Model makers and school workshops keep asking us for a benchtop scroll saw that also drives a flexible shaft with a handpiece, so one machine cuts the curves and then grinds and sands them. Plan on 20,000 a year. It has to cost us no more than €95 to build, packed.

It takes standard pinned blades, 127 mm between the pins, and people must be able to swap them without tools. It should cut 45 mm stock with the table level, and leave at least 400 mm clear behind the blade. I want a stroke of 17 mm or more, and a speed you can set from 700 strokes a minute or slower up to at least 1,400. The table should be at least 500 mm long and 230 mm across at the blade, and tilt to 45 degrees one way. Someone leaning on its edge with 80 N mustn't shift the angle. Keep fingers off the blade, stop the work jumping, and keep the cut line visible and free of dust. The handpiece takes bits with 3.2 mm shanks. The saw connects to a vacuum hose with a 35 mm end, bolts to the bench with M6, and runs from an earthed 230 V socket. It must not restart by itself after a power cut. One person carries it to the bench, so 18 kg at most. Expect half-hour runs in fine sawdust.

We're a castings and mouldings shop. We don't weld, and I won't pay for moulds with more than two side pulls. Assembly is done at benches with hand tools and small presses.

## Design

**What the blade asks for**

A 17 mm stroke at 1,400 a minute is the floor. I aim for about 19 mm at 1,600. At that speed (168 rad/s) the blade end moves 9.7 mm each way and sees 0.0097 × 168² ≈ 270 m/s². With about 0.15 kg reckoned at the blade, that is some 41 N of shaking force. So the moving parts must be light, and the parts that stand still should be heavy at the bottom.

**Keeping a thin blade upright and taut**

| Layout | At the brief's limits | Verdict |
|---|---|---|
| One rigid rocking C | With a 362 mm radius and a 17 mm stroke the blade leans 1.3° each way, about 1 mm across 45 mm stock; the whole C moves | Loses |
| Driven below, return spring above | To hold 95 N within 10 % over 17 mm, the spring needs about 85 mm of preload, in a tall head over the work | Loses |
| Two parallel arms joined by a rod at the rear | Blade stays upright, tension stays nearly constant | Chosen |

Pivots behind the throat would need arms longer than 400 mm. I put them in the limbs of the C instead, 362 mm behind the blade, with 130 mm tails reaching into the column. The clear throat is then 468 mm with shorter arms.

The arms are die-cast I-sections. A spring on the rear rod, compressed 3 mm at 88 N/mm, gives 264 N, and 264 × 130/362 = 95 N in the blade. Bending at the pivot is 95 × 362 = 34 N m, which gives about 30 MPa beside the hub, or 43 with the shaking force, low against A380's 140 or so in fatigue.

A cam lever over the rod loads and frees the spring. Its 5.7 mm lift covers the spring's 3 mm and about 2 mm of give in the arms. It rests 12° past centre, so it stays shut. Turning the lever sets the tension. A light second spring lifts the upper arm, so a slack blade stays on its hooks. The lower hook is reached through an opening in the far side of the base.

**One motor for two jobs**

A second motor for the handpiece would work against the €95. One 125 W motor at 4,800 rpm therefore drives the flexible shaft directly from its outer end, and the saw through a 14 : 42 toothed belt at 1,600 rpm. A motor running directly at blade speed would need three times the torque and would turn the bits too slowly.

The crank has a 7 mm throw and pushes the lower arm 262 mm from its pivot: stroke = 2 × 7 × 362/262 = 19.3 mm. The motor's 0.18 N m becomes 0.54 N m at the crank, 77 N at the pin and 56 N at the blade in mid-stroke. Holes on the pin's side of the crank pulley leave a counterweight opposite.

**Iron below, aluminium above**

An iron frame at the base's 4.5 mm wall would add over 4 kg to the pair of halves and break the 18 kg limit. The frame is therefore aluminium with 3.4 mm walls. The base stays in sand-cast iron: mass sits low, and a pattern is cheap. A hollow C in one piece would need loose cores, so it splits on its mid-plane into two open shells, each from a plain two-part die.

**Tilting about the cut**

The table swings on a pin at its tail and a slotted quadrant at the front, both on an axis 4 mm under the table's top, so the cut barely shifts. A 12-tooth pinion on the quadrant's 96-tooth pitch gives 45° for one turn of the knob. The slot's ends are the stops.

Leaning on the rim gives 80 N × 134 mm = 10.7 N m. A hand putting 50 N on the lock lever's 46 mm arm clamps with about 1,900 N through M6. At 81 mm from the tilt axis and a friction of 0.15, one face holds about 23 N m.

**Fingers, dust and mains**

- A clear guard slides and swings between two knobs. A foot on an 8 mm rod holds the work down and can be swivelled parallel to the table.
- The lower arm's tail pumps a bellows, about 4 cm³ a stroke, through a hose and a chain of ball segments to the cut. No separate pump is needed.
- A ramp under the blade leads dust to the port and away from the belt.
- A no-volt switch prevents restarting. A triac board sets the speed, with a T1A fuse ahead of the switch (125 W/230 V = 0.54 A). Frame and motor are earthed.

**Pieces, materials, processes**

At this volume a €40,000 die adds €2 a saw in its first year, so I spend on tools and save on machining.

| Pieces | Material | Process | What it asks |
|---|---|---|---|
| Base | Grey iron | Sand-cast, milled, drilled | 4.5 mm walls, draft, cored feet |
| Frame halves | A380 | Die-cast, pivots reamed, powder coated | One flat parting, 1.5° draft |
| Arms, link, bearing housing, quadrant | A380 | Die-cast; forks milled, seats bored | Cored eyes, stock on seats |
| Table | A380 | Die-cast, top faced | 3.5 mm skin, ribs below |
| Crank pulley, blade holders, rod clamp | Sintered steel | Pressed, then tapped | One pressing direction |
| Pivot bushes | Sintered bronze | Pressed, oil-filled | Plain flange |
| Crank shaft | 23MnB4 | Headed, flat milled, ground | Low head |
| Spindle, ferrules, collet nut | 11SMnPb30 | Turned | Chamfers, thread relief |
| Hold-down rod, guard arms | S235 | Bent from bar | Generous radii |
| Handle, control plate, motor cap, hatch | ABS V0 | Moulded | Even walls, draft |
| Side cover, port, chute, speed knob | ABS | Moulded | At most two slides |
| Tilt knob, thumb knobs, tension lever, handpiece | PA6-GF30 | Moulded | Cored thick places |
| Guard, foot | Polycarbonate | Moulded | Draft |
| Nozzle | Acetal | Moulded | Sockets that strip off a core |
| Bellows | NBR | Pressed | Thin folds |
| Bottom plate, bracket, pointer | Sheet steel | Blanked | Flat, one thickness |

Bought: motor, belt, 608, 625 and 6000 bearings, switches, lamp, flexible core and casing, collet, blade, warning label, pins and screws.

**Order of assembly**

1. Build the arms, rod and springs into the far frame half and close the near half over them.
2. Fit crank, motor and belt to the base, then the motor cap and its label. Slide the frame in from the rear, then dowel and bolt it from below.
3. Bolt on the link. Lock the crank pulley last, where the link has put it.
4. Fit the cables, hatch, bottom plate with chute, side cover and port.
5. Fit table and tilt parts, then blade and insert.
6. Fit handle and controls, shelf, hold-down, guard and nozzle, and last the flexible shaft.

**Check against the brief**

| Target | Verdict |
|---|---|
| Cost €95 | Not costed; one motor, the arm-driven bellows and near-net parts serve it; pieces, labour and packing must be priced |
| 127 mm pinned blades, no tools | Met: 173 − 2 × 23 = 127 mm between the hooks, freed by the lever; plain blades need a hex key |
| 45 mm stock | Met: 50 mm under the raised foot, with guard and nozzle moved up; the upper blade holder dips to the same height |
| 400 mm throat | Met: 468 mm |
| 17 mm stroke | Met: 19.3 mm |
| 700 to 1,400 a minute | Top 1,600 at the motor's rated speed, but an estimated 1,500 under its rated torque; low end estimated at 550; both to be tested on the bought motor |
| Table 500 × 230 mm, 45° | Met: 608 × 256 mm of flat top, 0 to 45° |
| 80 N on the edge | 23 against 10.7 N m by calculation; to be tested |
| Fingers, work, cut line | Guard, foot, lamp and air fitted; effect to be tested; the opening to the lower hook needs a lid |
| 3.2 mm bits, 35 mm hose, M6 | Met: 3.2 mm collet, 35 mm port; bench holes are 8 mm |
| Earthed 230 V, no restart | Met by the circuit; insulation to be tested |
| 18 kg | Estimated 15.4 kg; to be weighed |
| Half-hour runs in fine sawdust | To be tested for heat and dust; the bearings must be ordered sealed |
| No welding, two side pulls, small presses | Met: no mould has over two pulls (port, guard, flap, handpiece), and joints are screwed, snapped, pressed or glued |

Weak spots, still open:

- The blade runs whenever the handpiece does, and bits turn at only 4,800 rpm. The blade must come out before grinding, with the tension lever left open, and the shaft must come off before sawing, or its bit spins unheld. A 61 × 18 mm label on the motor cap, beside the shaft's outlet, says so, and so must the manual. Both drives need a clutch, not in the model yet, and the buyer must say whether 4,800 rpm will do.
- Speed is not regulated, so it rises when the saw idles; if that spoils cuts, the board needs speed feedback. The drive is estimated to need 0.163 of the motor's 0.18 N m; this must be measured, and a stronger motor chosen if it falls short.
- 95 N of blade tension is modest; if test cuts wander, the spring must be stiffer.
- The chute is not a closed duct, and the hole behind the port is only 25 mm; where dust stays behind, close the one and widen the other.
- The air line has no valve, so the bellows refills through the nozzle; it needs an inlet valve.
- The guard has no stop and can be set too high. Foot, guard and nozzle must be moved clear before a full tilt. The manual must have the guard lowered to the work before each cut, until one that follows the work replaces it.
- The 0° stop cannot be adjusted; it needs a set screw.
- The side cover's screws bear directly on ABS, which creeps; they need steel sleeves.

design.py (build123d, millimetres) builds the pieces and their assembly, and ends with product, the parts list, where each made piece names the folder of its shop programs. Its other words: bodies: what moves as one, the first standing still; joins: how the copies of a body hold; joints: a tree, each at 0 in the pose drawn; holds_by: the pair that keeps a setting, or hand, or load; stops: copies that meet at the end of a range; loops: pins that close a linkage; couples: gears, screws, belts and cables; followers: pushed along until they touch; springs: their two ends; cables: drawn only; order: each copy with the way it comes from, and how far; show: about six seconds of the product at work; comes_out: pulls right out; along: threaded on before the wire is fixed; in_place: wound, tied or threaded where it sits; limbs: a latch, tab or flap that bends as part of its piece; carries: the load of its use; yearly: how many are made in a year; spec: the ratings, loads, sizes and flows of such a product; turn: leaves its place by turning; tolerances: datums, sizes and fits that matter, by piece. Part 1 of 3:

FILE: design.py
"""Parallel-arm scroll saw with tilting table, dust blower and flexible shaft. The blade stands on x = y = 0."""
from collections import namedtuple
from functools import cache
from math import acos, asin, atan2, cos, degrees, hypot, radians, sin, tan

from build123d import *


# Arms and blade
TABLE_Z, UPPER_Z, LOWER_Z = 176, 265, 92
PIVOT_X, TAIL, ROD_X, ROD_L = 362, 130, 492, 270  # the rod ends inside its nut, so the lever swings at any setting
BLADE_PINS, HOLDER_T, FORK_W = 127, 8, 16  # standard pinned blade, 127 between the pins
HOLDER_L = (UPPER_Z - LOWER_Z - BLADE_PINS) / 2
HUB_W, BUSH_D, PIVOT_D, BUSH_FLANGE, SEAT_T, WAVE_GAP = 22, 12, 8, 1.5, 5, 0.7
FORK_GAP, FORK_ROOT, HOLDER_TAIL = 8.15, 12, 11.55  # the holder's tail meets the fork's root 5 degrees to either side
# Drive: HTD 5M belt, 3 : 1
MOTOR_X, MOTOR_Z, MOTOR_Y, MOTOR_BOLTS = 290, 80, -49, 68
CRANK_X, CRANK_Z, THROW, SHAFT_D, SHAFT_FLAT = 100, 60, 7, 8.004, 3
LINK_L, LINK_Y, LINK_T, LINK_BOSS = LOWER_Z - CRANK_Z, 9.5, 7.4, (8.4, 2)  # the bosses bear on the inner rings
BELT_Y, BELT_W, PULLEY_TEETH, PULLEY_R, MOTOR_PULLEY_R = -21, 9, 42, 32.85, 10.55
HOUSING_Y, HOUSING_L, HOUSING_T, HOUSING_BORE, SPACER_L = -45, 21, 4, 29, 11
HOUSING_SCREWS = [(x, y) for x in (-19, 19) for y in (-12.5, 12.5)]
# Base
BASE_WALL, PLINTH_Z, DECK_Z, ROOT_Z, ROOT_W, DECK_W = 4.5, 22, 124, 31, 48, 39
FRONT_X, FRONT_STEP_Z, CHANNEL_W, CHANNEL_X, FLARE_X = -35, 71, 31, 312, 335
BENCH_HOLES = [(x, y) for x in (-32, 480) for y in (-93, 93)]
BENCH_BOSS, BENCH_CORE, BENCH_PAD = 30, 19, 7  # each foot is cored from below and stands on a ring
PLINTH = [(-40, 42, 60), (-49, 108, 15), (-12, 109, 15), (34, 78, 110), (250, 58, 500), (445, 111, 80), (497, 108, 15), (488, 42, 60)]
SADDLES, SADDLE_Z, SADDLE_Y, DOWEL_Y, SADDLE_RIB, RIB_T = (345, 440), 54, 14, -5, 8, 7.5
PAN_Z, PAN_T, PAN_SCREWS = 6.5, 0.6, [(x, y) for x in (0, 390) for y in (-49, 49)]
CLIP_REACH, CLIP_T, CLIP_DROP = 10, 1.6, 2.2  # a P-clip's loop lies so far beside its screw and so far under its seat
LEAD_SEAT_Z = 10  # the clips hold the motor's lead clear above the bottom plate's edges
LEAD_X, REAR_CLIP_X, LEAD_Z, KEY_CLIP = 323, 474, LEAD_SEAT_Z + CLIP_DROP, (432, -95)
LEAD_CLIPS = [(LEAD_X + CLIP_REACH, -62), (REAR_CLIP_X, CLIP_REACH)]
LEAN = degrees(atan2(ROOT_W - DECK_W, DECK_Z - ROOT_Z))
# Frame: sizes along x and z
FRAME_W, FRAME_WALL, COLUMN_X, LIMB_Z, NOSE_Z, LUG_T = 26, 3.4, 483, 131, 239, 4
FRAME = [(61, NOSE_Z, 5), (COLUMN_X, 246, 30), (COLUMN_X, LIMB_Z, 36), (318, LIMB_Z, 6), (318, SADDLE_Z, 6), (595, SADDLE_Z, 60),
         (595, 205, 200), (535, 316, 45), (200, 308, 400), (80, 282, 10), (61, 253, 8)]
FRAME_SCREWS = [(240, 302), (430, 307), (515, 296), (576, 132), (548, 66), (392, 60.5)]
POD_LUGS, FOOT_LUG = [(99, 295), (200, 317)], (388, 323)
GUARD_SCREWS, GUARD_ARM_Z, NOZZLE_ROOT, PLUG_AT = (83, 122), 251, (100, 267), (372, -7, LIMB_Z)
BELLOWS_X, BELLOWS_Z, CORD_X, LEAD_IN_X, EARTH, LOOM_HOLE, LIFT_Z = 525, 130, 500, 525, (552, 100), (165, 299), 309.5
CORD_HOLE, LAMP_HOLE = (15.9, 14), (9.5, 8.4)  # diameter and flats of the holes for snap-in strain reliefs
LOOM_CLIPS, LOOM_Y, LOOM_Z = (215, 345, 478), 17, 287  # the loom runs along the far wall, the hose along the near one
CLIP_Y = LOOM_Y - CLIP_DROP
HATCH_X, HATCH_W, HATCH_SCREWS, HATCH_H, HATCH_WALL, HATCH_EAR, WINDOWS = 530, 74, (74, 238), 12.5, 2.2, 3, [(86, 126), (137, 228)]
BOARD_AT, BOARD_SIZE, BOARD_T, BOARD_Y, BOARD_INSET = (HATCH_X, 182.5), (54, 84), 1.6, 28, 4.5
BOARD_HOLES = [(i * (BOARD_SIZE[0] / 2 - BOARD_INSET), j * (BOARD_SIZE[1] / 2 - BOARD_INSET)) for i in (-1, 1) for j in (-1, 1)]
PLUG_PITCH, FUSE_AT = 3.96, (-21, -14.75)  # JST VH; peg of the 5 x 20 fuse holder
BOARD_PLUGS = {"mains": (-15, -36, (1, 3)), "motor": (1.4, -36, (1, 4)), "speed": (0, 11, (1, 5)), "switch": (-12, 36, (1, 3, 5, 7))}  # x, y, the ways in use
SHELF_Z, SHELF_SCREWS, SHELF_SCREW_Z = 312, (385, 445), 290
# Handle and controls
POD_C, POD_R, POD_W, SHELL = (335, 82), 328, 24, 2.5
GRIP_C, GRIP_R, GRIP_H, GRIP_W, GRIP_T = (252, 100), 269, 27, 15, 2
GRIP_SCREWS, POD_SCREW, POCKET_Z, LAMP_LEADS = (96, 83.25, 70.5), (187, 363), 7, (117, 299)
PLATE_T, SWITCH_A, KNOB_A, PLATE_SCREWS_A, PLATE_SCREW_Y, KNOB_Y, ROCKER_Y = 2, 124.5, 130.5, (119.7, 135.8), 13, -7, 8.5
LEVER_Z, CAM_R, CAM_OFF, CAM_PAST, POST_L = 356, 12.5, 6, 12, 47.5  # the cam lifts 5.7: more than spring (3) and arms (2) give
# Table and tilt
TABLE = [(-140, 0), (-127, 53), (-98, 90), (-54, 117), (0, 128), (48, 123), (105, 106), (167, 86), (218, 69), (267, 55), (345, 38), (410, 29), (468, 25)]
TABLE_T, TABLE_WALL, TABLE_RIM, INSERT_D, INSERT_T, INSERT_KEY = 13, 3.5, 6, 64, 3, 3
TILT_Z, TILT, MODULE, RACK_TEETH, PINION_TEETH = 172, 45, 1.5, 96, 12
KNOB_R = MODULE * (RACK_TEETH + PINION_TEETH) / 2
QUADRANT_T, QUADRANT_R, GUIDE_R, GUIDE_A, GUIDE_D, HANGER = 6, 100.5, 57, 14, 8.4, (-57, 40, TABLE_Z - TABLE_T)
GUIDE_L = QUADRANT_T + 0.4
BRACKET_T, BRACKET_SCREWS, TABLE_PIN, PIN_BOSS = 4, [(-15, 167.5), (15, 167.5)], (6, 16), 8.5
# Guard, hold-down, nozzle
GUARD_AT, GUARD_A, GUARD_W, GUARD_SLOT, GUARD_ARM_D = (17, 270), 46, 33, (-60, 18), 10
HOLD_AT, HOLD_D, HOLD_TOP, HOLD_Z, HOLD_X, HOLD_BEND, FOOT_Z, FOOT_SCREW_Y = (108, 42), 8, 325, 206, 64, 13, 197, 16
HOLD_END_Y = FOOT_SCREW_Y - 7  # the rod's end stays above the foot's sole at full tilt
CLAMP_Z, CLAMP_SCREWS, HOLD_FLAT, HOLD_FLAT_L = 272, (123, 134), 3, 95  # the rod's flats lie 3 from its axis
BALL_R, SOCKET_MOUTH, SEGMENT_L, SEGMENTS = 5.5, -2.1, 11.5, 18
BALL_TIGHT, ROOT_FLAT = 0.2, 4.2  # the flat keeps the nozzle from swinging down
NOZZLE = [(100, -41, 267), (96, -62, 272), (78, -80, 280), (48, -83, 283), (18, -76, 277), (-4, -66, 259), (-18, -55, 237), (-24, -45, 217)]
# Covers, port, flexible shaft
COVER_AT, COVER_SIZE, COVER_ARCH, COVER_FACE = (125, 79.5), (238, 82), (1600, 4), [(-41, 19.5), (14, 23), (41, 9)]
COVER_SCREWS = [(x, y) for x in (-103, 103) for y in (-17, 31)]
BOX_L, BOX_Y, BOX_FLOOR, FLAP_HINGE = 170, (-20.6, 30), 11, (-16.5, 17.6)
PORT_AT, PORT_D, PORT_KNEE, PORT_L, PORT_SCREWS = (-29, 44), 35, (-24, 0), 38, [(-6, 22.5), (29, 0)]  # takes a 35 mm vacuum hose
CAP_Y, CAP_R, CAP_SCREWS, NUT_Y, FERRULE_L, CASING_D = -126, 44, (90, 210, 330), -162, 56, 8
LABEL_A, LABEL_Z, LABEL_T = (100, 180), (3, 21), 0.2  # on the cap's side, between two of its screws
HANDPIECE_AT, HANDPIECE_A, HANDPIECE_L = (555, -376, 17.1), -29, 168

TIGHT, SLIP, BEARING_FIT, IRON_FIT = 0.03, 0.04, 0.015, 0.01  # interference and play of a pin in its reamed hole; interference of a bearing, and of a dowel in iron
CUT, COMMON = Mode.SUBTRACT, Mode.INTERSECT
PITCH = {3: 0.5, 4: 0.7, 5: 0.8, 6: 1, 18: 1.5}
X, Y, Z = Vector(1, 0, 0), Vector(0, 1, 0), Vector(0, 0, 1)
Hole = namedtuple("Hole", "at along d depth kind", defaults=["drill"])  # kind: drill, ream or tap


def polar(r, angle, centre=(0, 0)):
    return centre[0] + r * cos(radians(angle)), centre[1] + r * sin(radians(angle))


def place(point, z=Z, x=None):
    return Plane(point, x_dir=x, z_dir=z).location


def outline(points, inset=0):
    """A flat face through (x, y) or (x, y, corner radius)."""
    face = Face(Wire.make_polygon([p[:2] for p in points]))
    for p in points:
        if len(p) > 2:
            face = face.fillet_2d(p[2], [face.vertices().sort_by_distance((*p[:2], 0))[0]])
    return Face(face.outer_wire().offset_2d(-inset, kind=Kind.INTERSECTION)) if inset else face


def rect(x0, y0, x1, y1, r=0):
    return outline([(x, y, r)[:3 if r else 2] for x, y in ((x0, y0), (x1, y0), (x1, y1), (x0, y1))])


def disc(d, at=(0, 0)):
    return Face(Wire.make_circle(d / 2, Plane((*at, 0))))


def hexagon(flats, at=(0, 0), turn=0):
    return outline([polar(flats / 3 ** 0.5, turn + 60 * k, at) for k in range(6)])


def sector(r0, r1, a0, a1, centre=(0, 0)):
    return Face.revolve(Edge.make_line(polar(r0, a0, centre), polar(r1, a0, centre)), a1 - a0, Axis((*centre, 0), Z))


def pad(shape, start, end, draft=0, mode=Mode.ADD, on=Plane.XY):
    """Extrudes a face or an outline from start to end; with draft it narrows on the way."""
    solid = Solid.extrude(outline(shape) if isinstance(shape, list) else shape, (0, 0, end - start))
    if draft:
        sides = [f for f in solid.faces() if abs(f.normal_at().Z) < 0.5]
        solid = solid.draft(sides, Plane.XY, draft if end > start else -draft)
    solid = on.location * Pos(0, 0, start) * solid
    add(solid, mode=mode)
    return solid


def turned(profile, mode=Mode.ADD, on=Location()):
    """Revolves an outline of (r, z) about z."""
    solid = on * Solid.revolve(Plane.XZ * outline(profile), 360, Axis.Z)
    add(solid, mode=mode)
    return solid


def fluted(d, count, flute, depth):
    with BuildSketch() as s:
        Circle(d / 2)
        with PolarLocations((d + flute) / 2 - depth, count):
            Circle(flute / 2, mode=CUT)
    return s.face()


def d_shape(d, flat):
    with BuildSketch() as s:
        Circle(d / 2)
        split(bisect_by=Plane.YZ.offset(flat), keep=Keep.BOTTOM)
    return s.face()


def double_d(d, flats):
    return (disc(d) & rect(-d, -flats / 2, d, flats / 2)).face()


def drill_size(h):
    """Diameter and depth of the drill that goes first."""
    return (h.d - PITCH[h.d], h.depth + 2 * PITCH[h.d]) if h.kind == "tap" else (h.d, h.depth)


def drilled(blank, holes):
    tools = []
    for h in holes:
        d, end = drill_size(h)
        thread = [(h.d / 2, h.depth), (d / 2, h.depth)] * (h.kind == "tap")
        tools.append(place(h.at, h.along) * Solid.revolve(Plane.XZ * outline([(0, -0.5), (h.d / 2, -0.5), *thread, (d / 2, end), (0, end + 0.3 * d)]), 360, Axis.Z))
    with BuildPart() as p:
        add(blank)
        add(tools, mode=CUT)
    return p.part


def handed(part, side):
    """The near half is side 1; the far half, side -1, is its mirror image."""
    return part if side > 0 else part.mirror(Plane.XY)


SIDE = Plane.XZ  # sketches seen from the near side
WALL = Plane((COVER_AT[0], (COVER_AT[1] - ROOT_Z) * tan(radians(LEAN)) - ROOT_W, COVER_AT[1]), X, (0, -cos(radians(LEAN)), sin(radians(LEAN))))
PORT = Pos(-38.3, *PORT_AT) * Rot(0, 1, 0)
TILT_AXIS = Plane((FRONT_X, 0, TILT_Z), -Y, -X)
GUIDES = [polar(GUIDE_R, 270 + a) for a in (-GUIDE_A, GUIDE_A)]
MOTOR_SCREWS = [(MOTOR_X + i * MOTOR_BOLTS / 2, MOTOR_Z + j * MOTOR_BOLTS / 2) for i in (-1, 1) for j in (-1, 1)]
CRANK_A = degrees(asin(THROW / 2 / LINK_L))  # mid-stroke
CRANK_PIN = polar(THROW, CRANK_A, (CRANK_X, CRANK_Z))
LINK_EYES = [CRANK_PIN, (CRANK_X, LOWER_Z)]


# ---------------------------------------------------------------- base
def base_section(x, flare, inset):
    half = [(ROOT_W + 14 + 0.7 * flare - inset / 2, PLINTH_Z - 1 - inset), (ROOT_W + flare - inset, ROOT_Z - inset / 2, 15 + inset), (DECK_W - inset, DECK_Z - inset, 10 - inset)]
    return Plane.YZ.offset(x) * outline(half + [(-y, *rest) for y, *rest in half[::-1]])


@cache
def base_body(inset):
    """The base, solid; with an inset, the room under it."""
    with BuildPart() as p:
        extrude(base_section(-45, 0, inset), FLARE_X + 45, X)
        add(Solid.make_loft([base_section(FLARE_X + 75 * k, 9 * k * k, inset).outer_wire() for k in range(3)]))
        pad(outline([(-38.9, 10), (484, 10), (458, 72, 150), (413, 133), (-36.75, 133)], inset), -120, 120, mode=COMMON, on=SIDE)
        low = -1 if inset else 0
        plinth = pad(outline(PLINTH + [(x, -y, r) for x, y, r in PLINTH[::-1]], 1.2 * inset), low, PLINTH_Z - inset, 2, Mode.PRIVATE)
        add(plinth.fillet(2.5, plinth.edges().group_by(Axis.Z)[-1]))
    return p.part


@cache
def base_skin():
    with BuildPart() as p:
        add(base_body(0))
        pad(rect(MOTOR_X - 46, MOTOR_Y - 4, MOTOR_X + 46, -30, 4), PLINTH_Z - 1, DECK_Z, 1.2)
        pad(rect(CRANK_X - 28, HOUSING_Y - 2.3, CRANK_X + 28, -30, 3), PLINTH_Z - 1, CRANK_Z + 20, 1.2)
        pad(rect(CHANNEL_X, -CHANNEL_W - 1.5, 520, CHANNEL_W + 1.5, 8), DECK_Z + 2, SADDLE_Z + 2, 1.2, CUT)
        pad(rect(-21, -15, 42, 70, 8), DECK_Z + 1, LOWER_Z - 6, 2, CUT)  # a hand reaches the lower blade holder from the far side
    return p.part


@cache
def base_blank():
    with BuildPart() as room:
        add(base_body(BASE_WALL))
        pad(rect(-45, -24, -24, 24, 4), DECK_Z, 80, 2, CUT)
        pad(rect(-45, -70, -31, 70), DECK_Z, PLINTH_Z - BASE_WALL, 1, CUT)
        for x in SADDLES:  # each saddle hangs between two ribs
            pad(rect(x - SADDLE_RIB, 1.5 - CHANNEL_W, x + SADDLE_RIB, CHANNEL_W - 1.5), SADDLE_Z + 2, SADDLE_Z - 8, 1.5, CUT)
            for rib in (x - SADDLE_RIB, x + SADDLE_RIB):
                pad(rect(rib - RIB_T / 2, -70, rib + RIB_T / 2, 70), DECK_Z, SADDLE_Z - 8, 1, CUT)
        for at in BENCH_HOLES:
            pad(disc(BENCH_BOSS, at), PLINTH_Z, -1, 2, CUT)
            pad(disc(BENCH_CORE, at), -1, PLINTH_Z - BENCH_PAD, 2)
        for at in PAN_SCREWS:
            pad(disc(10.5, at), 45, PAN_Z, 1, CUT)
        for at in LEAD_CLIPS:
            pad(disc(12.4, at), 45, LEAD_SEAT_Z, 2, CUT)
        pad(rect(CRANK_X - 28, -70, CRANK_X + 28, -37, 3), DECK_Z, CRANK_Z - 21, 1, CUT)
    with BuildPart() as p:
        add(base_skin())
        add(room.part, mode=CUT)
        pad([(10, -1), (440, -1), (380, 4), (80, 4)], -120, 120, mode=CUT, on=SIDE)  # the skirt clears the bench between the feet
        pad([(-75, -1), (75, -1), (45, 4), (-45, 4)], -60, 510, mode=CUT, on=Plane.YZ)
        notch = outline([(-5.5, 0), (5.5, 0), (4.5, 16.5, 3), (-4.5, 16.5, 3)])  # for the motor's lead
        pad(Pos(LEAD_X, 0) * notch, 68, 90, mode=CUT, on=SIDE)
        pad(notch, 480, 500, mode=CUT, on=Plane.YZ)
        pad(rect(148, 50, 214, 106, 10), 30, 60, mode=CUT, on=SIDE)  # window to belt and crank, behind the side cover
    return p.part


BASE_HOLES = [
    *[Hole((x, y, PLINTH_Z), -Z, 8, BENCH_PAD + 1) for x, y in BENCH_HOLES],
    *[Hole((x, y, SADDLE_Z - 8), Z, 6.6, 11) for x in SADDLES for y in (-SADDLE_Y, SADDLE_Y)],
    *[Hole((x, DOWEL_Y, SADDLE_Z - 8), Z, 4 - IRON_FIT, 11, "ream") for x in SADDLES],
    *[Hole((x, y, PAN_Z), Z, 4, 9, "tap") for x, y in PAN_SCREWS],
    *[Hole((x, y, LEAD_SEAT_Z), Z, 4, 7.5, "tap") for x, y in LEAD_CLIPS],
    Hole((*KEY_CLIP, PLINTH_Z), -Z, 4, 7, "tap"),
    Hole((455, -70, 44), Y, 4, 20),
    *[Hole((x, MOTOR_Y, z), Y, 5, 17, "tap") for x, z in MOTOR_SCREWS],
    *[Hole((CRANK_X + x, HOUSING_Y, CRANK_Z + z), Y, 4, 9, "tap") for x, z in HOUSING_SCREWS],
    *[Hole(WALL.from_local_coords(at), -WALL.z_dir, 4, 7, "tap") for at in COVER_SCREWS],
    *[Hole(TILT_AXIS.from_local_coords(at), X, 5, 13, "tap") for at in GUIDES],
    Hole((FRONT_X, 0, TILT_Z - KNOB_R), X, 6, 13, "tap"),
    *[Hole((PORT * Pos(0, *at)).position, X, 4, 7, "tap") for at in PORT_SCREWS],
    Hole(PORT.position, X, 25, 7),
    *[Hole((x, ROOT_W, z), -Y, 10, 12) for x, z in LINK_EYES],  # for the key
]
BASE_PADS = [(MOTOR_Y, (MOTOR_X, MOTOR_Z), 33, (-58, -45, 58, 56)), (HOUSING_Y, (CRANK_X, CRANK_Z), HOUSING_BORE, (-39, -19, 39, 31))]  # face, centre, bore, extent
SADDLE_CUT = (CHANNEL_X + 10, 1 - CHANNEL_W, 520, CHANNEL_W - 1)


@cache
def make_base():
    with BuildPart() as p:
        add(base_blank())
        pad(rect(-60, -70, FRONT_X, 70), FRONT_STEP_Z, DECK_Z + 1, mode=CUT)
        pad(rect(*SADDLE_CUT, 10), SADDLE_Z, DECK_Z, mode=CUT)
        for y, at, bore, extent in BASE_PADS:
            pad(Pos(at) * rect(*extent, 10), -y, 65, mode=CUT, on=SIDE)
            pad(disc(bore, at), 32, 60, mode=CUT, on=SIDE)
    return drilled(p.part, BASE_HOLES)


PAN = [(-28, -56, 6), (465, -56, 6), (465, 56, 6), (-28, 56, 6)]
CHUTE_SCREWS = [(-20, 0), (-12, 0)]
PAN_HOLES = [*[(at, 5) for at in PAN_SCREWS], *[(at, 3.2) for at in CHUTE_SCREWS]]
CHUTE_HOLES = [Hole((*at, PAN_Z), Z, 2.3, 9.6) for at in CHUTE_SCREWS]


@cache
def make_bottom_plate():
    with BuildPart() as p:
        pad(PAN, 0, PAN_T)
        for at, d in PAN_HOLES:
            pad(disc(d, at), 0, PAN_T, mode=CUT)
    return p.part


@cache
def chute_blank():
    """A ramp from wall to wall under the blade: it keeps dust off the drive and leads it to the port."""
    with BuildPart() as p:
        pad([(-31, 29), (19, 70), (20.6, 68), (-24.4, 31.1), (-24.4, PAN_Z + 2.6), (-8.5, PAN_Z + 2.6), (-8.5, PAN_Z), (-27, PAN_Z), (-27, 26.4), (-31, 26.4)], 0, 42, 0.55, on=SIDE)
        pad(rect(-25, PAN_Z + 1, -8.7, PAN_Z + 9), 0, 3, 1, on=SIDE)
        mirror(about=SIDE)
        pad([(-42, 0), (42, 0), (42, 30), (38, 71), (-38, 71), (-42, 30)], -40, 30, mode=COMMON, on=Plane.YZ)
    return p.part


@cache
def make_dust_chute():
    return drilled(chute_blank(), CHUTE_HOLES)


# ---------------------------------------------------------------- frame
@cache
def frame_body(side, inset):
    top = FRAME_W - inset
    with BuildPart() as p:
        pad(outline(FRAME, inset), 0, top, 1.5)
        chamfer(p.edges().group_by(Axis.Z)[-1], 1) if inset else fillet(p.edges().group_by(Axis.Z)[-1], 3)
        turned([(296, top + 1), (340, top - 10), (340, top + 1)], CUT, Pos(268, 146))  # bevel down the back
        if side > 0:
            recess = pad(rect(480, 156 - inset, 610, 214 + inset), top + 1, top - 9, 10, Mode.PRIVATE)
            add(recess.split(Plane((495, 0, top), z_dir=(0.08, 0, 1))), mode=CUT)
    return p.part

@cache
def frame_skin(side):
    reach = 38 if side > 0 else FRAME_W + 1  # the far tongue clears the tilted table
    with BuildPart() as tongue:
        pad(rect(290, DECK_Z + 0.5, 452, LIMB_Z), 0, reach, 1.2)
        pad([(291, -1), (294, reach + 0.5, 24), (425, reach - 1, 40), (450, FRAME_W - 4), (450, -1)], -140, -120, mode=COMMON, on=Plane.XZ)
    with BuildPart() as p:
        add(frame_body(side, 0))
        add(tongue.part)
        for x, z in POD_LUGS + [FOOT_LUG]:
            pad([(x - 7, z - 14), (x + 7, z - 12), (x + 6.5, z + 6.5, 6), (x - 6.5, z + 6.5, 6)], 0, LUG_T, 2)
        for x in SADDLES:
            pad(rect(x - 10, SADDLE_Z, x + 10, SADDLE_Z + 2), 0, FRAME_W - 4)
        with BuildPart() as boss:
            turned([(0, 0), (6.5, 0), (8, PIN_BOSS + 3), (0, PIN_BOSS + 3)], on=place((COLUMN_X - PIN_BOSS, TILT_Z, 0), X))
            split(bisect_by=Plane.XY)
        if side > 0:
            pad([(82, 258, 3), (128, 258, 3), (128, 281, 3), (90, 277, 3)], FRAME_W - 1, FRAME_W + 1.5, 10)
            turned([(10, 1), (10.3, -0.6), (11.2, -0.6), (11.5, 1)], CUT, place((548, 184, FRAME_W - 4.24), (0.08, 0, 1)))
        else:  # seats for the hatch and for a screw on the bevel
            pad(rect(HATCH_X, 78, HATCH_X + HATCH_W / 2 + 1, 234, 8), FRAME_W - 7, FRAME_W, 3)
            pad(disc(11, FRAME_SCREWS[3]), FRAME_W - 7, FRAME_W, 3)
    return p.part


def frame_taps(side):
    outer = [(x, GUARD_ARM_Z, 5) for x in GUARD_SCREWS]
    if side < 0:
        outer += [*[(x, SHELF_SCREW_Z, 5) for x in SHELF_SCREWS], *[(x, CLAMP_Z, 4) for x in CLAMP_SCREWS], *[(HATCH_X, z, 4) for z in HATCH_SCREWS]]
    inner = [(x, LOOM_Z + CLIP_REACH) for x in LOOM_CLIPS] + [EARTH] * (side > 0)
    return [*[Hole((x, z, side * FRAME_W), -side * Z, d, 10, "tap") for x, z, d in outer], *[Hole((*at, side * CLIP_Y), side * Z, 4, 7.3, "tap") for at in inner]]


def pivot_holes(side):
    """The pivot pins are pressed into the far half; the near half slips over them."""
    return [Hole((PIVOT_X, z, side * FRAME_W), -side * Z, PIVOT_D + (SLIP if side > 0 else -TIGHT), 15, "ream") for z in (LOWER_Z, UPPER_Z)]


def frame_holes(side):
    """The near half is dowelled to the base."""
    near_only = [*[Hole((x, SADDLE_Z, -DOWEL_Y), Y, 4.1, 11, "ream") for x in SADDLES], *[Hole((*at, 0), Z, 3.7, 14) for at in FRAME_SCREWS],
                 Hole((PLUG_AT[0], SADDLE_Z, -PLUG_AT[1]), Y, 8, LIMB_Z - SADDLE_Z + 1)]  # through the floor as well
    return [*[Hole((x, SADDLE_Z, side * SADDLE_Y), Y, 6, 12, "tap") for x in SADDLES], *near_only * (side > 0), *frame_taps(side)]


@cache
def frame_blank(side):
    ceiling = FRAME_W - FRAME_WALL
    with BuildPart() as room:
        add(frame_body(side, FRAME_WALL))
        for at in FRAME_SCREWS:
            pad(disc(10.5, at), ceiling, 0, 2, CUT)
        for z in (LOWER_Z, UPPER_Z):
            pad(disc(16, (PIVOT_X, z)), ceiling, HUB_W / 2 + BUSH_FLANGE + WAVE_GAP * (side < 0), 3, CUT)
        for x in SADDLES:
            pad(rect(x - 6.5, SADDLE_Z, x + 6.5, SADDLE_Z + 9, 2), ceiling, 0 if side > 0 else 6, 2, CUT)
        for h in frame_taps(side):
            pad(disc(2 * h.d + 1, h.at[:2]), ceiling, CLIP_Y if abs(h.at[2]) < FRAME_W else 18, 3, CUT)
        pad(rect(BELLOWS_X - 14, BELLOWS_Z, BELLOWS_X + 14, BELLOWS_Z + 4.5), ceiling, 0, 1, CUT)
        pad(rect(ROD_X - 10, LIFT_Z - 0.2, ROD_X + 10, LIFT_Z + 5), ceiling, 0, 0.6, CUT)  # seat of the lift spring
        pad(rect(COLUMN_X, TILT_Z - 8.5, COLUMN_X + 5.2, TILT_Z + 8.5), ceiling, 0, 2, CUT)
    with BuildPart() as p:
        add(frame_skin(side))
        add(room.part, mode=CUT)
        pad(rect(50, 245, 90.5, 290), 0, 11, 2, CUT)  # ways out for the arms
        pad(rect(310, 62, 326, 112), 0, 12, 2, CUT)
        for x, z, d, high in ((ROD_X, 313, 13.5, 12), (*LOOM_HOLE, 14, 14), (BELLOWS_X, BELLOWS_Z + 2, 7, 8)):
            with Locations(place((x, z, 0), Y)):
                Cylinder(d / 2, high, mode=CUT)
        for x in (CORD_X, LEAD_IN_X):
            pad(Pos(x, 0) * double_d(*CORD_HOLE), SADDLE_Z - 1, SADDLE_Z + 5, mode=CUT, on=Plane((0, 0, 0), X, Y))
        pad(disc(TABLE_PIN[0] + 0.1, (TILT_Z, 0)), COLUMN_X - 10, COLUMN_X + 3, mode=CUT, on=Plane.YZ)
        for at in [*POD_LUGS, FOOT_LUG]:
            pad(disc(4.5, at), 0, LUG_T, mode=CUT)
        for z in (LOWER_Z, UPPER_Z):
            pad(disc(7.4, (PIVOT_X, z)), 12, FRAME_W, 1.5, CUT)
        for at in FRAME_SCREWS:
            pad(disc(3.3, at), 0, 9, 2, CUT) if side > 0 else pad(disc(5.6, at), 0, FRAME_W, 1.2, CUT)
        if side > 0:
            pad(Pos(NOZZLE_ROOT) * Rot(0, 0, 90) * d_shape(10, ROOT_FLAT + 0.1), ceiling - 1, FRAME_W + 2, mode=CUT)
        else:  # windows to the bellows, the earth screw and the cable ends
            for low, high in WINDOWS:
                pad(rect(HATCH_X - 31.5, low, HATCH_X + 31.5, high, 5), 17, FRAME_W + 1, 3, CUT)
    return handed(p.part, side)


@cache
def make_frame_near():
    return drilled(frame_blank(1), pivot_holes(1) + frame_holes(1))


@cache
def make_frame_far():
    return drilled(frame_blank(-1), pivot_holes(-1) + frame_holes(-1))


@cache
def hatch_skin(inset=0):
    with BuildPart() as p:
        pad(rect(HATCH_X - HATCH_W / 2 + inset, WINDOWS[0][0] - 5 + inset, HATCH_X + HATCH_W / 2 - inset, WINDOWS[1][1] + 4.5 - inset, 8 - inset), 0, HATCH_H - inset, 3)
        fillet(p.edges().group_by(Axis.Z)[-1], 3 - inset)
    return p.part


@cache
def make_hatch():
    """Covers the windows in the column's far side, and carries the speed board."""
    with BuildPart() as p:
        add(hatch_skin())
        pad(rect(HATCH_X - 7, HATCH_SCREWS[0] - 6, HATCH_X + 7, HATCH_SCREWS[1] + 6, 6), 0, HATCH_EAR, 3)
        add(hatch_skin(HATCH_WALL), mode=CUT)
        for z in HATCH_SCREWS:
            pad(disc(4.7, (HATCH_X, z)), HATCH_EAR, 0, 1, CUT)
        for at in BOARD_HOLES:
            pad(Pos(BOARD_AT) * disc(6.2, at), HATCH_H - HATCH_WALL, BOARD_Y - FRAME_W, 0.6)
            pad(Pos(BOARD_AT) * disc(2.35, at), BOARD_Y - FRAME_W, HATCH_H - HATCH_WALL + 0.3, 0.55, CUT)
    return handed(p.part, -1)


@cache
def make_plug():
    with BuildPart() as p:
        turned([(2.5, -4), (3.7, -4), (4.25, -3), (4.25, 0), (10, 0), (9.8, 1, 0.5), (6, 2.5, 15), (0, 2.7), (0, 0.4), (2.3, 0.4)])
    return p.part


SHELF = [(352, FRAME_W + 0.5, 4), (554, FRAME_W + 0.5, 8), (564, 128, 40), (350, 103, 8)]


@cache
def shelf_skin(inset=0):
    """Top on z = 0."""
    with BuildPart() as p:
        pad(outline(SHELF, inset), -13, -inset, 2)
        fillet(p.edges().group_by(Axis.Z)[-1], 1.2)
        pad(disc(30 + 2 * inset, (488, 56)), 0.5, -13, 3, CUT)
    return p.part


SHELF_HOLES = [Hole((x, FRAME_W + 4.5, SHELF_SCREW_Z - SHELF_Z), -Y, 5.5, 5) for x in SHELF_SCREWS]


@cache
def shelf_blank():
    with BuildPart() as p:
        add(shelf_skin())
        add(shelf_skin(3), mode=CUT)
        for x in SHELF_SCREWS:
            for end in (-2, -30):
                pad(rect(x - 10, FRAME_W, x + 10, FRAME_W + 4.55, 1), -13, end, 0.55)
    return p.part


@cache
def make_shelf():
    return drilled(shelf_blank(), SHELF_HOLES)


# ---------------------------------------------------------------- arms, blade holders, tension
LINK_AT = CRANK_X - PIVOT_X
ARM_JIG_HOLES = [(55 - PIVOT_X, -1), (-40, 0)]  # hold the arm while its fork is milled


def arm_holes(lower):
    return [Hole((0, 0, HUB_W / 2), -Z, BUSH_D, HUB_W + 1, "ream"), Hole((-PIVOT_X, 0, FORK_W / 2), -Z, 4 - TIGHT, FORK_W + 1, "ream"),
            Hole((TAIL, 10, 0), -Y, 6.8, 21) if lower else Hole((TAIL, SEAT_T / 2, 0), -Y, 6.4, 6),
            *[Hole((TAIL, 0, FORK_W / 2), -Z, BUSH_D - TIGHT, FORK_W + 1, "ream"), Hole((LINK_AT, 0, -LINK_Y), Z, 5, 19, "tap"),
              Hole((BELLOWS_X - PIVOT_X, 8, 0), -Y, 4.2, 13)] * lower]


@cache
def arm_fork():
    """As cast; it is then milled."""
    with BuildPart() as p:
        pad(rect(-12, 0.25 - FORK_GAP / 2, 12, FORK_GAP / 2 - 0.25), -PIVOT_X - 9, FORK_ROOT - 0.5 - PIVOT_X, 1, on=Plane.YZ)
    return p.part


@cache
def arm_blank(lower):
    """I-section beam with its pivot on the origin; the lower arm also has the link's eye and the bellows' paddle."""
    end = BELLOWS_X - PIVOT_X + 9 if lower else TAIL - 9
    tip = 7 if lower else 4  # the upper arm keeps 2 clear of the frame's nose
    beam = [(-PIVOT_X, -7), (0, -14, 200), *([(TAIL - 8, -8), (end, -3, 3), (end, 8, 3), (TAIL - 8, 8)] if lower else [(end, -8, 1), (end, 8, 1)]), (0, 14, 200), (-PIVOT_X, tip)]
    eyes = [((0, 0), 21, HUB_W / 2)] + [((TAIL, 0), 20, FORK_W / 2), ((LINK_AT, 0), 12, LINK_Y - LINK_BOSS[1])] * lower
    with BuildPart() as p:
        pad(beam, 0, 6, 2)
        pad([(-PIVOT_X + 17.5, -4, 2), (0, -9.8, 200), (TAIL - 13, -5, 2), (TAIL - 13, 5, 2), (0, 9.8, 200), (-PIVOT_X + 17.5, tip - 3, 2)], 6, 1.6, 4, CUT)
        if lower:
            pad([(TAIL + 11, -3.2, 1.5), (end - 15, -1, 1.5), (end - 15, 5, 1.5), (TAIL + 11, 5, 1.5)], 6, 1.6, 4, CUT)
            pad(rect(end - 18, -0.4, end - 3, 4.6, 1.5), 6, 3.2, 4, CUT)
        pad(rect(-PIVOT_X - 7.5, -7.6, -PIVOT_X + 17, 7.6, 4), 0, FORK_W / 2, 2)
        for at, d, high in eyes:
            pad(disc(d, at), 0, high, 2)
        pad(disc(11.4), HUB_W / 2, 0, 2, CUT)
        for at in ARM_JIG_HOLES:
            pad(disc(5.3, at), 1.6, 0, 4, CUT)
        if lower:
            pad(disc(11.4, (TAIL, 0)), FORK_W / 2, 0, 2, CUT)
            pad(disc(3.7, (LINK_AT, 0)), 7.5, 0, 2, CUT)
        else:
            pad(rect(TAIL - 12, -SEAT_T / 2, TAIL + 9, SEAT_T / 2), 0, 8.5, 1)  # seat of both springs
        mirror(about=Plane.XY)
        add(arm_fork(), mode=CUT)
        if lower:
            pad(disc(LINK_BOSS[0], (LINK_AT, 0)), LINK_BOSS[1] - LINK_Y, -LINK_Y, 2)
            pad(disc(3.85, (LINK_AT, 0)), -LINK_Y, LINK_BOSS[1] - LINK_Y, 2, CUT)
    return p.part


@cache
def make_upper_arm(lower=False):
    with BuildPart() as p:
        add(arm_blank(lower))
        pad(rect(-PIVOT_X - 9, -12, FORK_ROOT - PIVOT_X, 12), -FORK_GAP / 2, FORK_GAP / 2, mode=CUT)
    return drilled(p.part, arm_holes(lower))


def make_lower_arm():
    return make_upper_arm(True)


@cache
def make_bush():
    with BuildPart() as p:
        r, bore = BUSH_D / 2 + 0.02, PIVOT_D / 2 + 0.03
        turned([(bore, -10), (r, -10), (r, 0), (7.5, 0), (7.5, BUSH_FLANGE), (bore, BUSH_FLANGE)])
    return p.part


HOOK_Y, LIP_L, HOLDER_SLIT, SLIT_SAW, SLIT_END = -HOLDER_L - 0.5, 5.5, 0.8, 25, (1.5, -19.5)
GRIP_AT = (0.2, HOOK_Y - LIP_L / 2)  # two opposed set screws centre a pinned blade, or grip a plain one of 130
HOLDER_HOLES = [Hole((0, 0, HOLDER_T / 2), -Z, 4.05, HOLDER_T + 1, "ream"), Hole((*GRIP_AT, HOLDER_T / 2), -Z, 3, HOLDER_T + 1, "tap")]


@cache
def holder_blank():
    """Hangs from its pin on the origin; the blade's cross pin lies in the hook."""
    hook, nose = HOOK_Y, HOOK_Y - LIP_L
    with BuildPart() as p:
        pad([(-5, 6, 4.9), (-5, -6, 3), (1.5, -8, 1.5), (1.5, -14.5, 1.5), (-4.5, -16, 2), (-4.5, hook + 2.7), (0.8, hook + 2.7, 0.7), (0.8, hook, 0.6), (-0.8, hook, 0.6),
             (-1.3, hook + 0.8), (-4.5, hook + 0.8), (-4.5, nose, 2), (9, nose, 6), (9, -17, 2), (6.5, -14, 2), (6.5, -7, 1.5), (HOLDER_TAIL, -6, 0.5), (HOLDER_TAIL, 6, 0.5)],
            -HOLDER_T / 2, HOLDER_T / 2)
        pad(disc(3.7), -HOLDER_T, HOLDER_T, mode=CUT)
    return p.part


@cache
def make_blade_holder():
    x, y = SLIT_END
    with BuildPart() as p:
        add(holder_blank())
        for shape in (rect(-6, -30, x, y), disc(SLIT_SAW, (x - SLIT_SAW / 2, y))):
            pad(shape, -HOLDER_SLIT / 2, HOLDER_SLIT / 2, mode=CUT)
    return drilled(p.part, HOLDER_HOLES)


@cache
def make_blade():
    teeth = [p for k in range(54) for p in ((-0.6, 54 - 2 * k), (-1.4, 52.2 - 2 * k))]
    with BuildPart() as p:
        pad([(1.3, -66.5), (1.3, 66.5), (-1.3, 66.5), (-1.3, 55), *teeth, (-1.3, -66.5)], -0.2, 0.2)
        for i in (-1, 1):
            pad(disc(1, (0, i * BLADE_PINS / 2)), -2.5, 2.5)
    return p.part


POST_TOP = LEVER_Z - CAM_R - CAM_OFF * cos(radians(CAM_PAST))
SPRING_L, LIFT_L = POST_TOP - POST_L - UPPER_Z - SEAT_T / 2, LIFT_Z - UPPER_Z - SEAT_T / 2


@cache
def make_tension_spring():
    with BuildPart() as p:
        turned([(3.75, 0), (6.25, 0), (6.25, SPRING_L), (3.75, SPRING_L)])
    return p.part


@cache
def make_lift_spring():
    """Stands round the tension spring and presses the tail down: a slack blade stays hooked, a broken one is lifted."""
    with BuildPart() as p:
        turned([(7, 0), (8, 0), (8, LIFT_L), (7, LIFT_L)])
    return p.part


@cache
def make_tension_post():
    with BuildPart() as p:
        turned([(3.2, 0), (8, 0), (8, -2), (6.3, -2.5), (5.8, -POST_L), (3.7, -POST_L)])
    return p.part


LEVER_HOLES = [Hole((0, 0, 8), -Z, 10.1, 17)]  # the nut shows in both cheeks
LEVER_TIP, CAM = (-78, 11), polar(CAM_OFF, 270 + CAM_PAST)


def lever_profile():
    with BuildSketch() as s:
        add(disc(2 * CAM_R, CAM))
        add(outline([LEVER_TIP, (-77.6, 18.5, 3), (-35, 17, 90), (8.6, 11, 14), (CAM[0] + CAM_R - 0.2, CAM[1]), (-8.9, -12), (-24, 1, 20), (-52, 11, 30)]))
    return s.face()


@cache
def lever_skin():
    with BuildPart() as p:
        pad(lever_profile(), -9, 9)
        pad([(-8.1, -20), (8.1, -20), (7.4, 20), (-7.4, 20)], -80, 20, mode=COMMON, on=Plane((0, 0, 0), -Z, X))
    return p.part


@cache
def lever_blank():
    """A channel open below, with an eccentric cam on each cheek; past centre, the spring holds its web against the rod."""
    with BuildPart() as room:
        pad([(-74, -20), (-73, 14.8), (-35, 13.4, 90), (-7, 9.5), (-5.9, -20)], -5, 5)
        pad([(-3.4, -20), (-3.1, 9.4, 1), (20, 1.8), (20, -20)], -5, 5)
        pad([(-3.9, -20), (3.9, -20), (3.2, 20), (-3.2, 20)], -80, 20, mode=COMMON, on=Plane((0, 0, 0), -Z, X))
    with BuildPart() as p:
        add(lever_skin())
        add(room.part, mode=CUT)
    return p.part


@cache
def make_tension_lever():
    return drilled(lever_blank(), LEVER_HOLES)


# ---------------------------------------------------------------- drive
PULLEY_L, PULLEY_SCREW_Z = LINK_Y - BELT_Y + 1, 14.5
PULLEY_HOLES = [Hole((THROW, 0, PULLEY_L), -Z, 5, 11.5, "tap"), Hole((13, 0, PULLEY_SCREW_Z), -X, 5, 12, "tap")]
GROOVE_R, GROOVE_DEPTH, GROOVE_FLANK, GROOVE_TIP = 1.6, 2.2, 6, 0.5  # HTD 5M


def pulley_teeth():
    centre = (PULLEY_R - GROOVE_DEPTH + GROOVE_R, 0)
    root = polar(GROOVE_R, 90 + GROOVE_FLANK, centre)
    mouth = polar(2, GROOVE_FLANK, root)
    with BuildSketch(mode=Mode.PRIVATE) as groove:
        with BuildLine():
            ThreePointArc(root, polar(GROOVE_R, 180, centre), (root[0], -root[1]))
            Polyline(root, mouth, (mouth[0], -mouth[1]), (root[0], -root[1]))
        make_face()
    with BuildSketch(mode=Mode.PRIVATE) as s:
        Circle(PULLEY_R)
        with PolarLocations(0, PULLEY_TEETH):
            add(groove.sketch, mode=CUT)
        fillet(s.vertices().filter_by(lambda v: hypot(v.X, v.Y) > PULLEY_R - 0.01), GROOVE_TIP)
    return s.face()


@cache
def pulley_blank():
    """Toothed pulley and crank in one; the holes on the crank pin's side leave a counterweight opposite."""
    with BuildPart() as p:
        pad(pulley_teeth(), 0, BELT_W + 2)
        for a in (-42, 0, 42):
            pad(disc(11, polar(21.5, a)), 0, BELT_W + 2, mode=CUT)
        pad(disc(26), 0, PULLEY_L - LINK_BOSS[1])
        pad(disc(LINK_BOSS[0], (THROW, 0)), 0, PULLEY_L)
        pad(d_shape(8.05, SHAFT_FLAT + 0.05), 0, PULLEY_L, mode=CUT)
    return p.part


@cache
def make_crank_pulley():
    return drilled(pulley_blank(), PULLEY_HOLES)


SHAFT_L, FLAT_L = 53, 26
SHAFT = [(0, -1.5), (5.5, -1.5), (5.5, 0), (SHAFT_D / 2, 0), (SHAFT_D / 2, SHAFT_L - 0.6), (SHAFT_D / 2 - 0.6, SHAFT_L), (0, SHAFT_L)]


@cache
def make_crank_shaft():
    with BuildPart() as p:
        turned(SHAFT)
        pad(rect(SHAFT_FLAT, -5, 5, 5), SHAFT_L - FLAT_L, SHAFT_L, mode=CUT)
    return p.part


Seat, SEAT_STOCK = namedtuple("Seat", "x mouth floor d"), 0.56  # a bored bearing seat along z
HOUSING_SEATS = [Seat(0, -HOUSING_T, 7 - HOUSING_T, 22 - BEARING_FIT), Seat(0, HOUSING_L, HOUSING_L - 7.2, 22 - BEARING_FIT)]  # 608; the spacer is 0.2 longer than the shoulder
LINK_SEATS = [Seat(x, i * LINK_T / 2, -i * 2.5, 16 - BEARING_FIT) for x, i in ((0, -1), (LINK_L, 1))]  # 625, from opposite sides: the link can't walk either way


def bored(blank, seats):
    with BuildPart() as p:
        add(blank)
        for s in seats:
            pad(disc(s.d, (s.x, 0)), s.mouth, s.floor, mode=CUT)
    return p.part


@cache
def housing_blank():
    with BuildPart() as p:
        pad(rect(-25, -18, 25, 18, 6), -HOUSING_T, 0, 2)
        pad(disc(HOUSING_BORE - 0.15), 0, HOUSING_L, 1)
        pad(disc(19.8), HOUSING_SEATS[1].floor, HOUSING_SEATS[0].floor, 2, CUT)
        for s in HOUSING_SEATS:
            pad(disc(s.d - SEAT_STOCK), s.mouth, s.floor, 1.5, CUT)
        for at in HOUSING_SCREWS:
            pad(disc(4.9, at), 0, -HOUSING_T, 3, CUT)
    return p.part


@cache
def make_bearing_housing():
    return bored(housing_blank(), HOUSING_SEATS)


@cache
def link_blank():
    with BuildPart() as p:
        pad(rect(0, -6, LINK_L, 6), 0, 2, 3)
        for s in LINK_SEATS:
            pad(disc(23, (s.x, 0)), 0, LINK_T / 2, 3)
        mirror(about=Plane.XY)
        for s in LINK_SEATS:
            pad(disc(s.d - SEAT_STOCK, (s.x, 0)), s.mouth, s.floor, 1.5, CUT)
            pad(disc(13.4, (s.x, 0)), s.floor, -s.mouth, 3, CUT)
    return p.part


@cache
def make_link():
    return bored(link_blank(), LINK_SEATS)


@cache
def make_spacer(bore=8.2, outside=12, length=SPACER_L):
    """Between the inner rings of the crank's bearings."""
    with BuildPart() as p:
        with BuildSketch():
            Circle(outside / 2)
            Circle(bore / 2, mode=CUT)
        extrude(amount=length)
    return p.part


def make_guide_bush():
    return make_spacer(5.2, GUIDE_D, GUIDE_L)


# ---------------------------------------------------------------- table and tilt
def table_edge(grow, tail=0):
    half = [Vector(TABLE[1][0], -TABLE[1][1]), *[Vector(*q) for q in TABLE]]
    points = [b + Z.cross(c - a).normalized() * grow for a, b, c in zip(half, half[1:], half[2:])] + [half[-1] + Vector(-tail, grow)]
    points = [Vector(q.X, -q.Y) for q in points[:0:-1]] + points
    return Wire([Edge.make_spline(points), Edge.make_line(points[-1], points[0])])


@cache
def table_skin(stock=0):
    """Top on z = 0."""
    with BuildPart() as p:
        add(Solid.make_loft([Pos(0, 0, z) * table_edge(grow, tail) for z, grow, tail in ((-TABLE_T, TABLE_RIM + 0.2, 0), (-6, TABLE_RIM, 0), (stock, -stock, 0))], True))
        pad(disc(INSERT_D), -INSERT_T, 1, mode=CUT)
    return p.part

TABLE_HOLES = [*[Hole((HANGER[0], i * HANGER[1], HANGER[2] - TABLE_Z), Z, 5, 8.5, "tap") for i in (-1, 1)],
               *[Hole((TABLE[-1][0], y, z - TABLE_Z), -X, 4, 8, "tap") for y, z in BRACKET_SCREWS]]


@cache
def table_blank(stock=0):
    with BuildPart() as room:
        add(Solid.make_loft([Pos(0, 0, z) * table_edge(grow, tail) for z, grow, tail in ((-TABLE_T - 1, 2.7, 3.5), (-7, 2.4, 3.7), (-TABLE_WALL, -1, 4))], True))
        pad(disc(INSERT_D + 5), 0, -TABLE_T + 1, 3, CUT)
        for x in (HANGER[0], 60, 140, 220, 300, 380):
            pad(rect(x - 1.9, -140, x + 1.9, 140), 0, -TABLE_T + 0.5, 3, CUT)
        for x0, x1, y in ((-150, 221, -HANGER[1]), (-150, 221, HANGER[1]), (-150, -34, 0), (34, 470, 0)):
            pad(rect(x0, y - 1.9, x1, y + 1.9), 0, -TABLE_T + 1, 3, CUT)
        for y, _ in BRACKET_SCREWS:
            pad(rect(454, y - 5, 470, y + 5, 2), 0, -TABLE_T, 3, CUT)
    with BuildPart() as p:
        add(table_skin(stock))
        add(room.part, mode=CUT)
        pad(disc(INSERT_D - 8), -TABLE_T, 0, 1.5, CUT)
        pad(rect(26, -INSERT_KEY / 2 - 0.25, INSERT_D / 2 - 0.3, INSERT_KEY / 2 + 0.25), -INSERT_T, -INSERT_T - 3.5, 2, CUT)  # keyway for the insert
        for h in TABLE_HOLES[:2]:
            pad(disc(12, h.at[:2]), -2, h.at[2], 3)
            pad(disc(3.7, h.at[:2]), h.at[2], h.at[2] + 9, 1.5, CUT)
    return p.part


@cache
def make_table():
    return drilled(table_blank(), TABLE_HOLES)


HOOK, HOOK_W = [(26.3, -2), (26.5, -14.8), (27.3, -14.8), (28.4, -12.6), (28.4, -12.15), (27.4, -12.15), (27.3, -2)], 2
HOOK_WINDOW = [(27.27, 1), (29, 1), (28.8, -12.15), (27.4, -12.15)]


@cache
def make_table_insert():
    with BuildPart() as p:
        with BuildSketch(Plane.XY.offset(-INSERT_T)):
            Circle(INSERT_D / 2 - 0.15)
            with Locations((-16, 0)):
                Rectangle(36, 1.6, mode=CUT)
            with Locations((2, 0)):
                RectangleRounded(9, 11, 1.5, mode=CUT)  # room for the blade at full tilt, and to bow back under the feed
            with Locations((0, INSERT_D / 2)):
                Circle(1.8, mode=CUT)  # notch to prise it out
        extrude(amount=INSERT_T - 0.15)
        pad(rect(28.6, -INSERT_KEY / 2, 31, INSERT_KEY / 2), -INSERT_T, -INSERT_T - 3, 1)  # key
        with PolarLocations(0, 2):
            pad(HOOK, -HOOK_W, HOOK_W, on=Plane.YZ)
            pad(HOOK_WINDOW, -HOOK_W, HOOK_W, mode=CUT, on=Plane.YZ)
    return p.part


BRACKET = [(-28, -13, 5), (28, -13, 5), (28, 32, 27.9), (-28, 32, 27.9)]
BRACKET_HOLES = [((0, 0), TABLE_PIN[0] - 0.4), *[((y, z - TILT_Z), 4.5) for y, z in BRACKET_SCREWS]]
BRACKET_SEAT = [Hole((0, 0, BRACKET_T), -Z, TABLE_PIN[0] - TIGHT, BRACKET_T + 1, "ream")]


@cache
def make_rear_bracket():
    with BuildPart() as p:
        pad(BRACKET, 0, BRACKET_T)
        for at, d in BRACKET_HOLES:
            pad(disc(d, at), 0, BRACKET_T, mode=CUT)
    return drilled(p.part, BRACKET_SEAT)


QUADRANT_HOLES = [Hole((i * HANGER[1], HANGER[2] - TILT_Z, FRONT_X - HANGER[0]), -Y, 5.5, 6) for i in (-1, 1)]


@cache
def quadrant_blank():
    """On the tilt axis, z toward the user: guide slot, toothed window and scale."""
    top, pitch_r, step = HANGER[2] - TILT_Z, MODULE * RACK_TEETH / 2, 360 / RACK_TEETH
    with BuildSketch() as plate:
        Circle(QUADRANT_R)
        Polygon((-60, top), (-100, -76), (-100, -110), (74, -110), (68, -58), (54, top), align=None, mode=COMMON)
    with BuildSketch() as slot:
        SlotArc(Edge.make_circle(GUIDE_R, start_angle=270 - GUIDE_A - TILT, end_angle=270 + GUIDE_A), GUIDE_D + 0.4)
    shape = plate.face().outer_wire()
    teeth = [polar(pitch_r + dr, 270 + step * (k + 0.5) + da) for k in range(-14, 9) for dr, da in ((-1.9, -1.36), (1.1, -0.48), (1.1, 0.48), (-1.9, 1.36))]
    rim = [polar(KNOB_R + 11.2, a) for a in (306, 260, 215)]
    window = Face(Wire([*Wire.make_polygon([rim[2], *teeth[:-1], rim[0]], close=False).edges(), Edge.make_three_point_arc(*rim)]))
    with BuildPart() as p:
        pad(Face(shape), 0, 14, 2)
        pad(Face(shape.offset_2d(-3.5, kind=Kind.INTERSECTION)), 14, QUADRANT_T, 5, CUT)
        pad(sector(62.8, 66.3, 205, 320), QUADRANT_T, 11, 5)
        pad(window, QUADRANT_T, 0, 1, CUT)
        pad(slot.face(), QUADRANT_T, 0, 1, CUT)
        pad(rect(-50, top - 5, 50, top + 0.15), 0, 29, 0.55)
        with Locations((0, 0, QUADRANT_T)), PolarLocations(45, 19, 225, 95):
            Box(8, 0.7, 0.8, mode=CUT)  # ticks every 5 degrees
    return p.part


@cache
def make_quadrant():
    return drilled(quadrant_blank(), QUADRANT_HOLES)


POINTER = [(-19.5, -60.5, 3), (19.5, -60.5, 3), (19.5, -50, 3), (2.5, -52, 1), (0, -45, 0.5), (-2.5, -52, 1), (-19.5, -50, 3)]


@cache
def make_pointer():
    with BuildPart() as p:
        pad(POINTER, 0, 1)
        with Locations(*GUIDES):
            Cylinder(2.65, 3, mode=CUT)
    return p.part


def pinion():
    pitch_r = MODULE * PINION_TEETH / 2
    base_r, involute = pitch_r * cos(radians(20)), lambda a: degrees(tan(a) - a)
    half = lambda r: 90 / PINION_TEETH - 0.4 + involute(radians(20)) - involute(acos(base_r / r))
    flank = [(pitch_r - 1.25 * MODULE, half(base_r) - 1), *[(r, half(r)) for r in (base_r, pitch_r + 0.2, pitch_r + 0.9, pitch_r + MODULE)]]
    return outline([polar(r, 90 + 360 / PINION_TEETH * k + way * a) for k in range(PINION_TEETH) for way in (-1, 1) for r, a in flank[::-way]])


KNOB_L = 31


@cache
def make_tilt_knob():
    """Its foot bears on the quadrant at z = 0."""
    with BuildPart() as p:
        pad(fluted(48, 20, 6, 0.8), KNOB_L - 14, KNOB_L, 1)
        pad(disc(41.5), KNOB_L - 14, KNOB_L - 3, 1, CUT)
        pad(disc(28.6), KNOB_L - 2, 0, 0.7)
        pad(pinion(), 0, 0.5 - QUADRANT_T)
        turned([(5.6, KNOB_L), (6.1, 3), (10.4, 3), (10.8, KNOB_L)], CUT)
        pad(disc(7), -QUADRANT_T, KNOB_L, 0.55, CUT)
    return p.part


# ---------------------------------------------------------------- handle and controls
HANDLE_SCREWS = [*POD_LUGS, POD_SCREW, *[polar(GRIP_R, a, GRIP_C) for a in GRIP_SCREWS]]


def arch(inset):
    """The grip's bow; an inset of GRIP_T gives the core under the soft cover."""
    r, w = GRIP_H / 2 - inset, GRIP_W - inset
    section = Plane.XZ * outline([(GRIP_R - r, 0), (GRIP_R + r, 0), (GRIP_R + r - w / 40, w, 8 - inset), (GRIP_R - r + w / 40, w, 8 - inset)])
    return Pos(*GRIP_C) * Rot(0, 0, 63.5) * Solid.revolve(section, 40.5 if inset > GRIP_T else 39.2, Axis.Z)


@cache
def handle_body(inset):
    top = [polar(POD_R, a, POD_C) for a in (116, 130, 142)]
    pod = Wire([Edge.make_three_point_arc(*top), *Wire.make_polygon([top[2], (55, 251), (55, 240 - 2 * inset), (70, 240 - 2 * inset), (221, 287), top[0]], close=False).edges()])
    with BuildPart() as p:
        for shape, width in ((Face(pod.offset_2d(-inset, kind=Kind.INTERSECTION) if inset else pod), POD_W), (outline([(366, 362), (408, 347, 80), (450, 300), (376, 300), (359, 334)], inset), 19)):
            block = pad(shape, 0, width - inset, 1, Mode.PRIVATE)
            add(block.fillet(0.8 if inset else 2.5, block.edges().group_by(Axis.Z)[-1]))
        add(arch(GRIP_T + inset))
    return p.part


def handle_screws(side):
    """The screw through the frame's rear lug ends blind in the near half."""
    return HANDLE_SCREWS + [FOOT_LUG] * (side < 0)
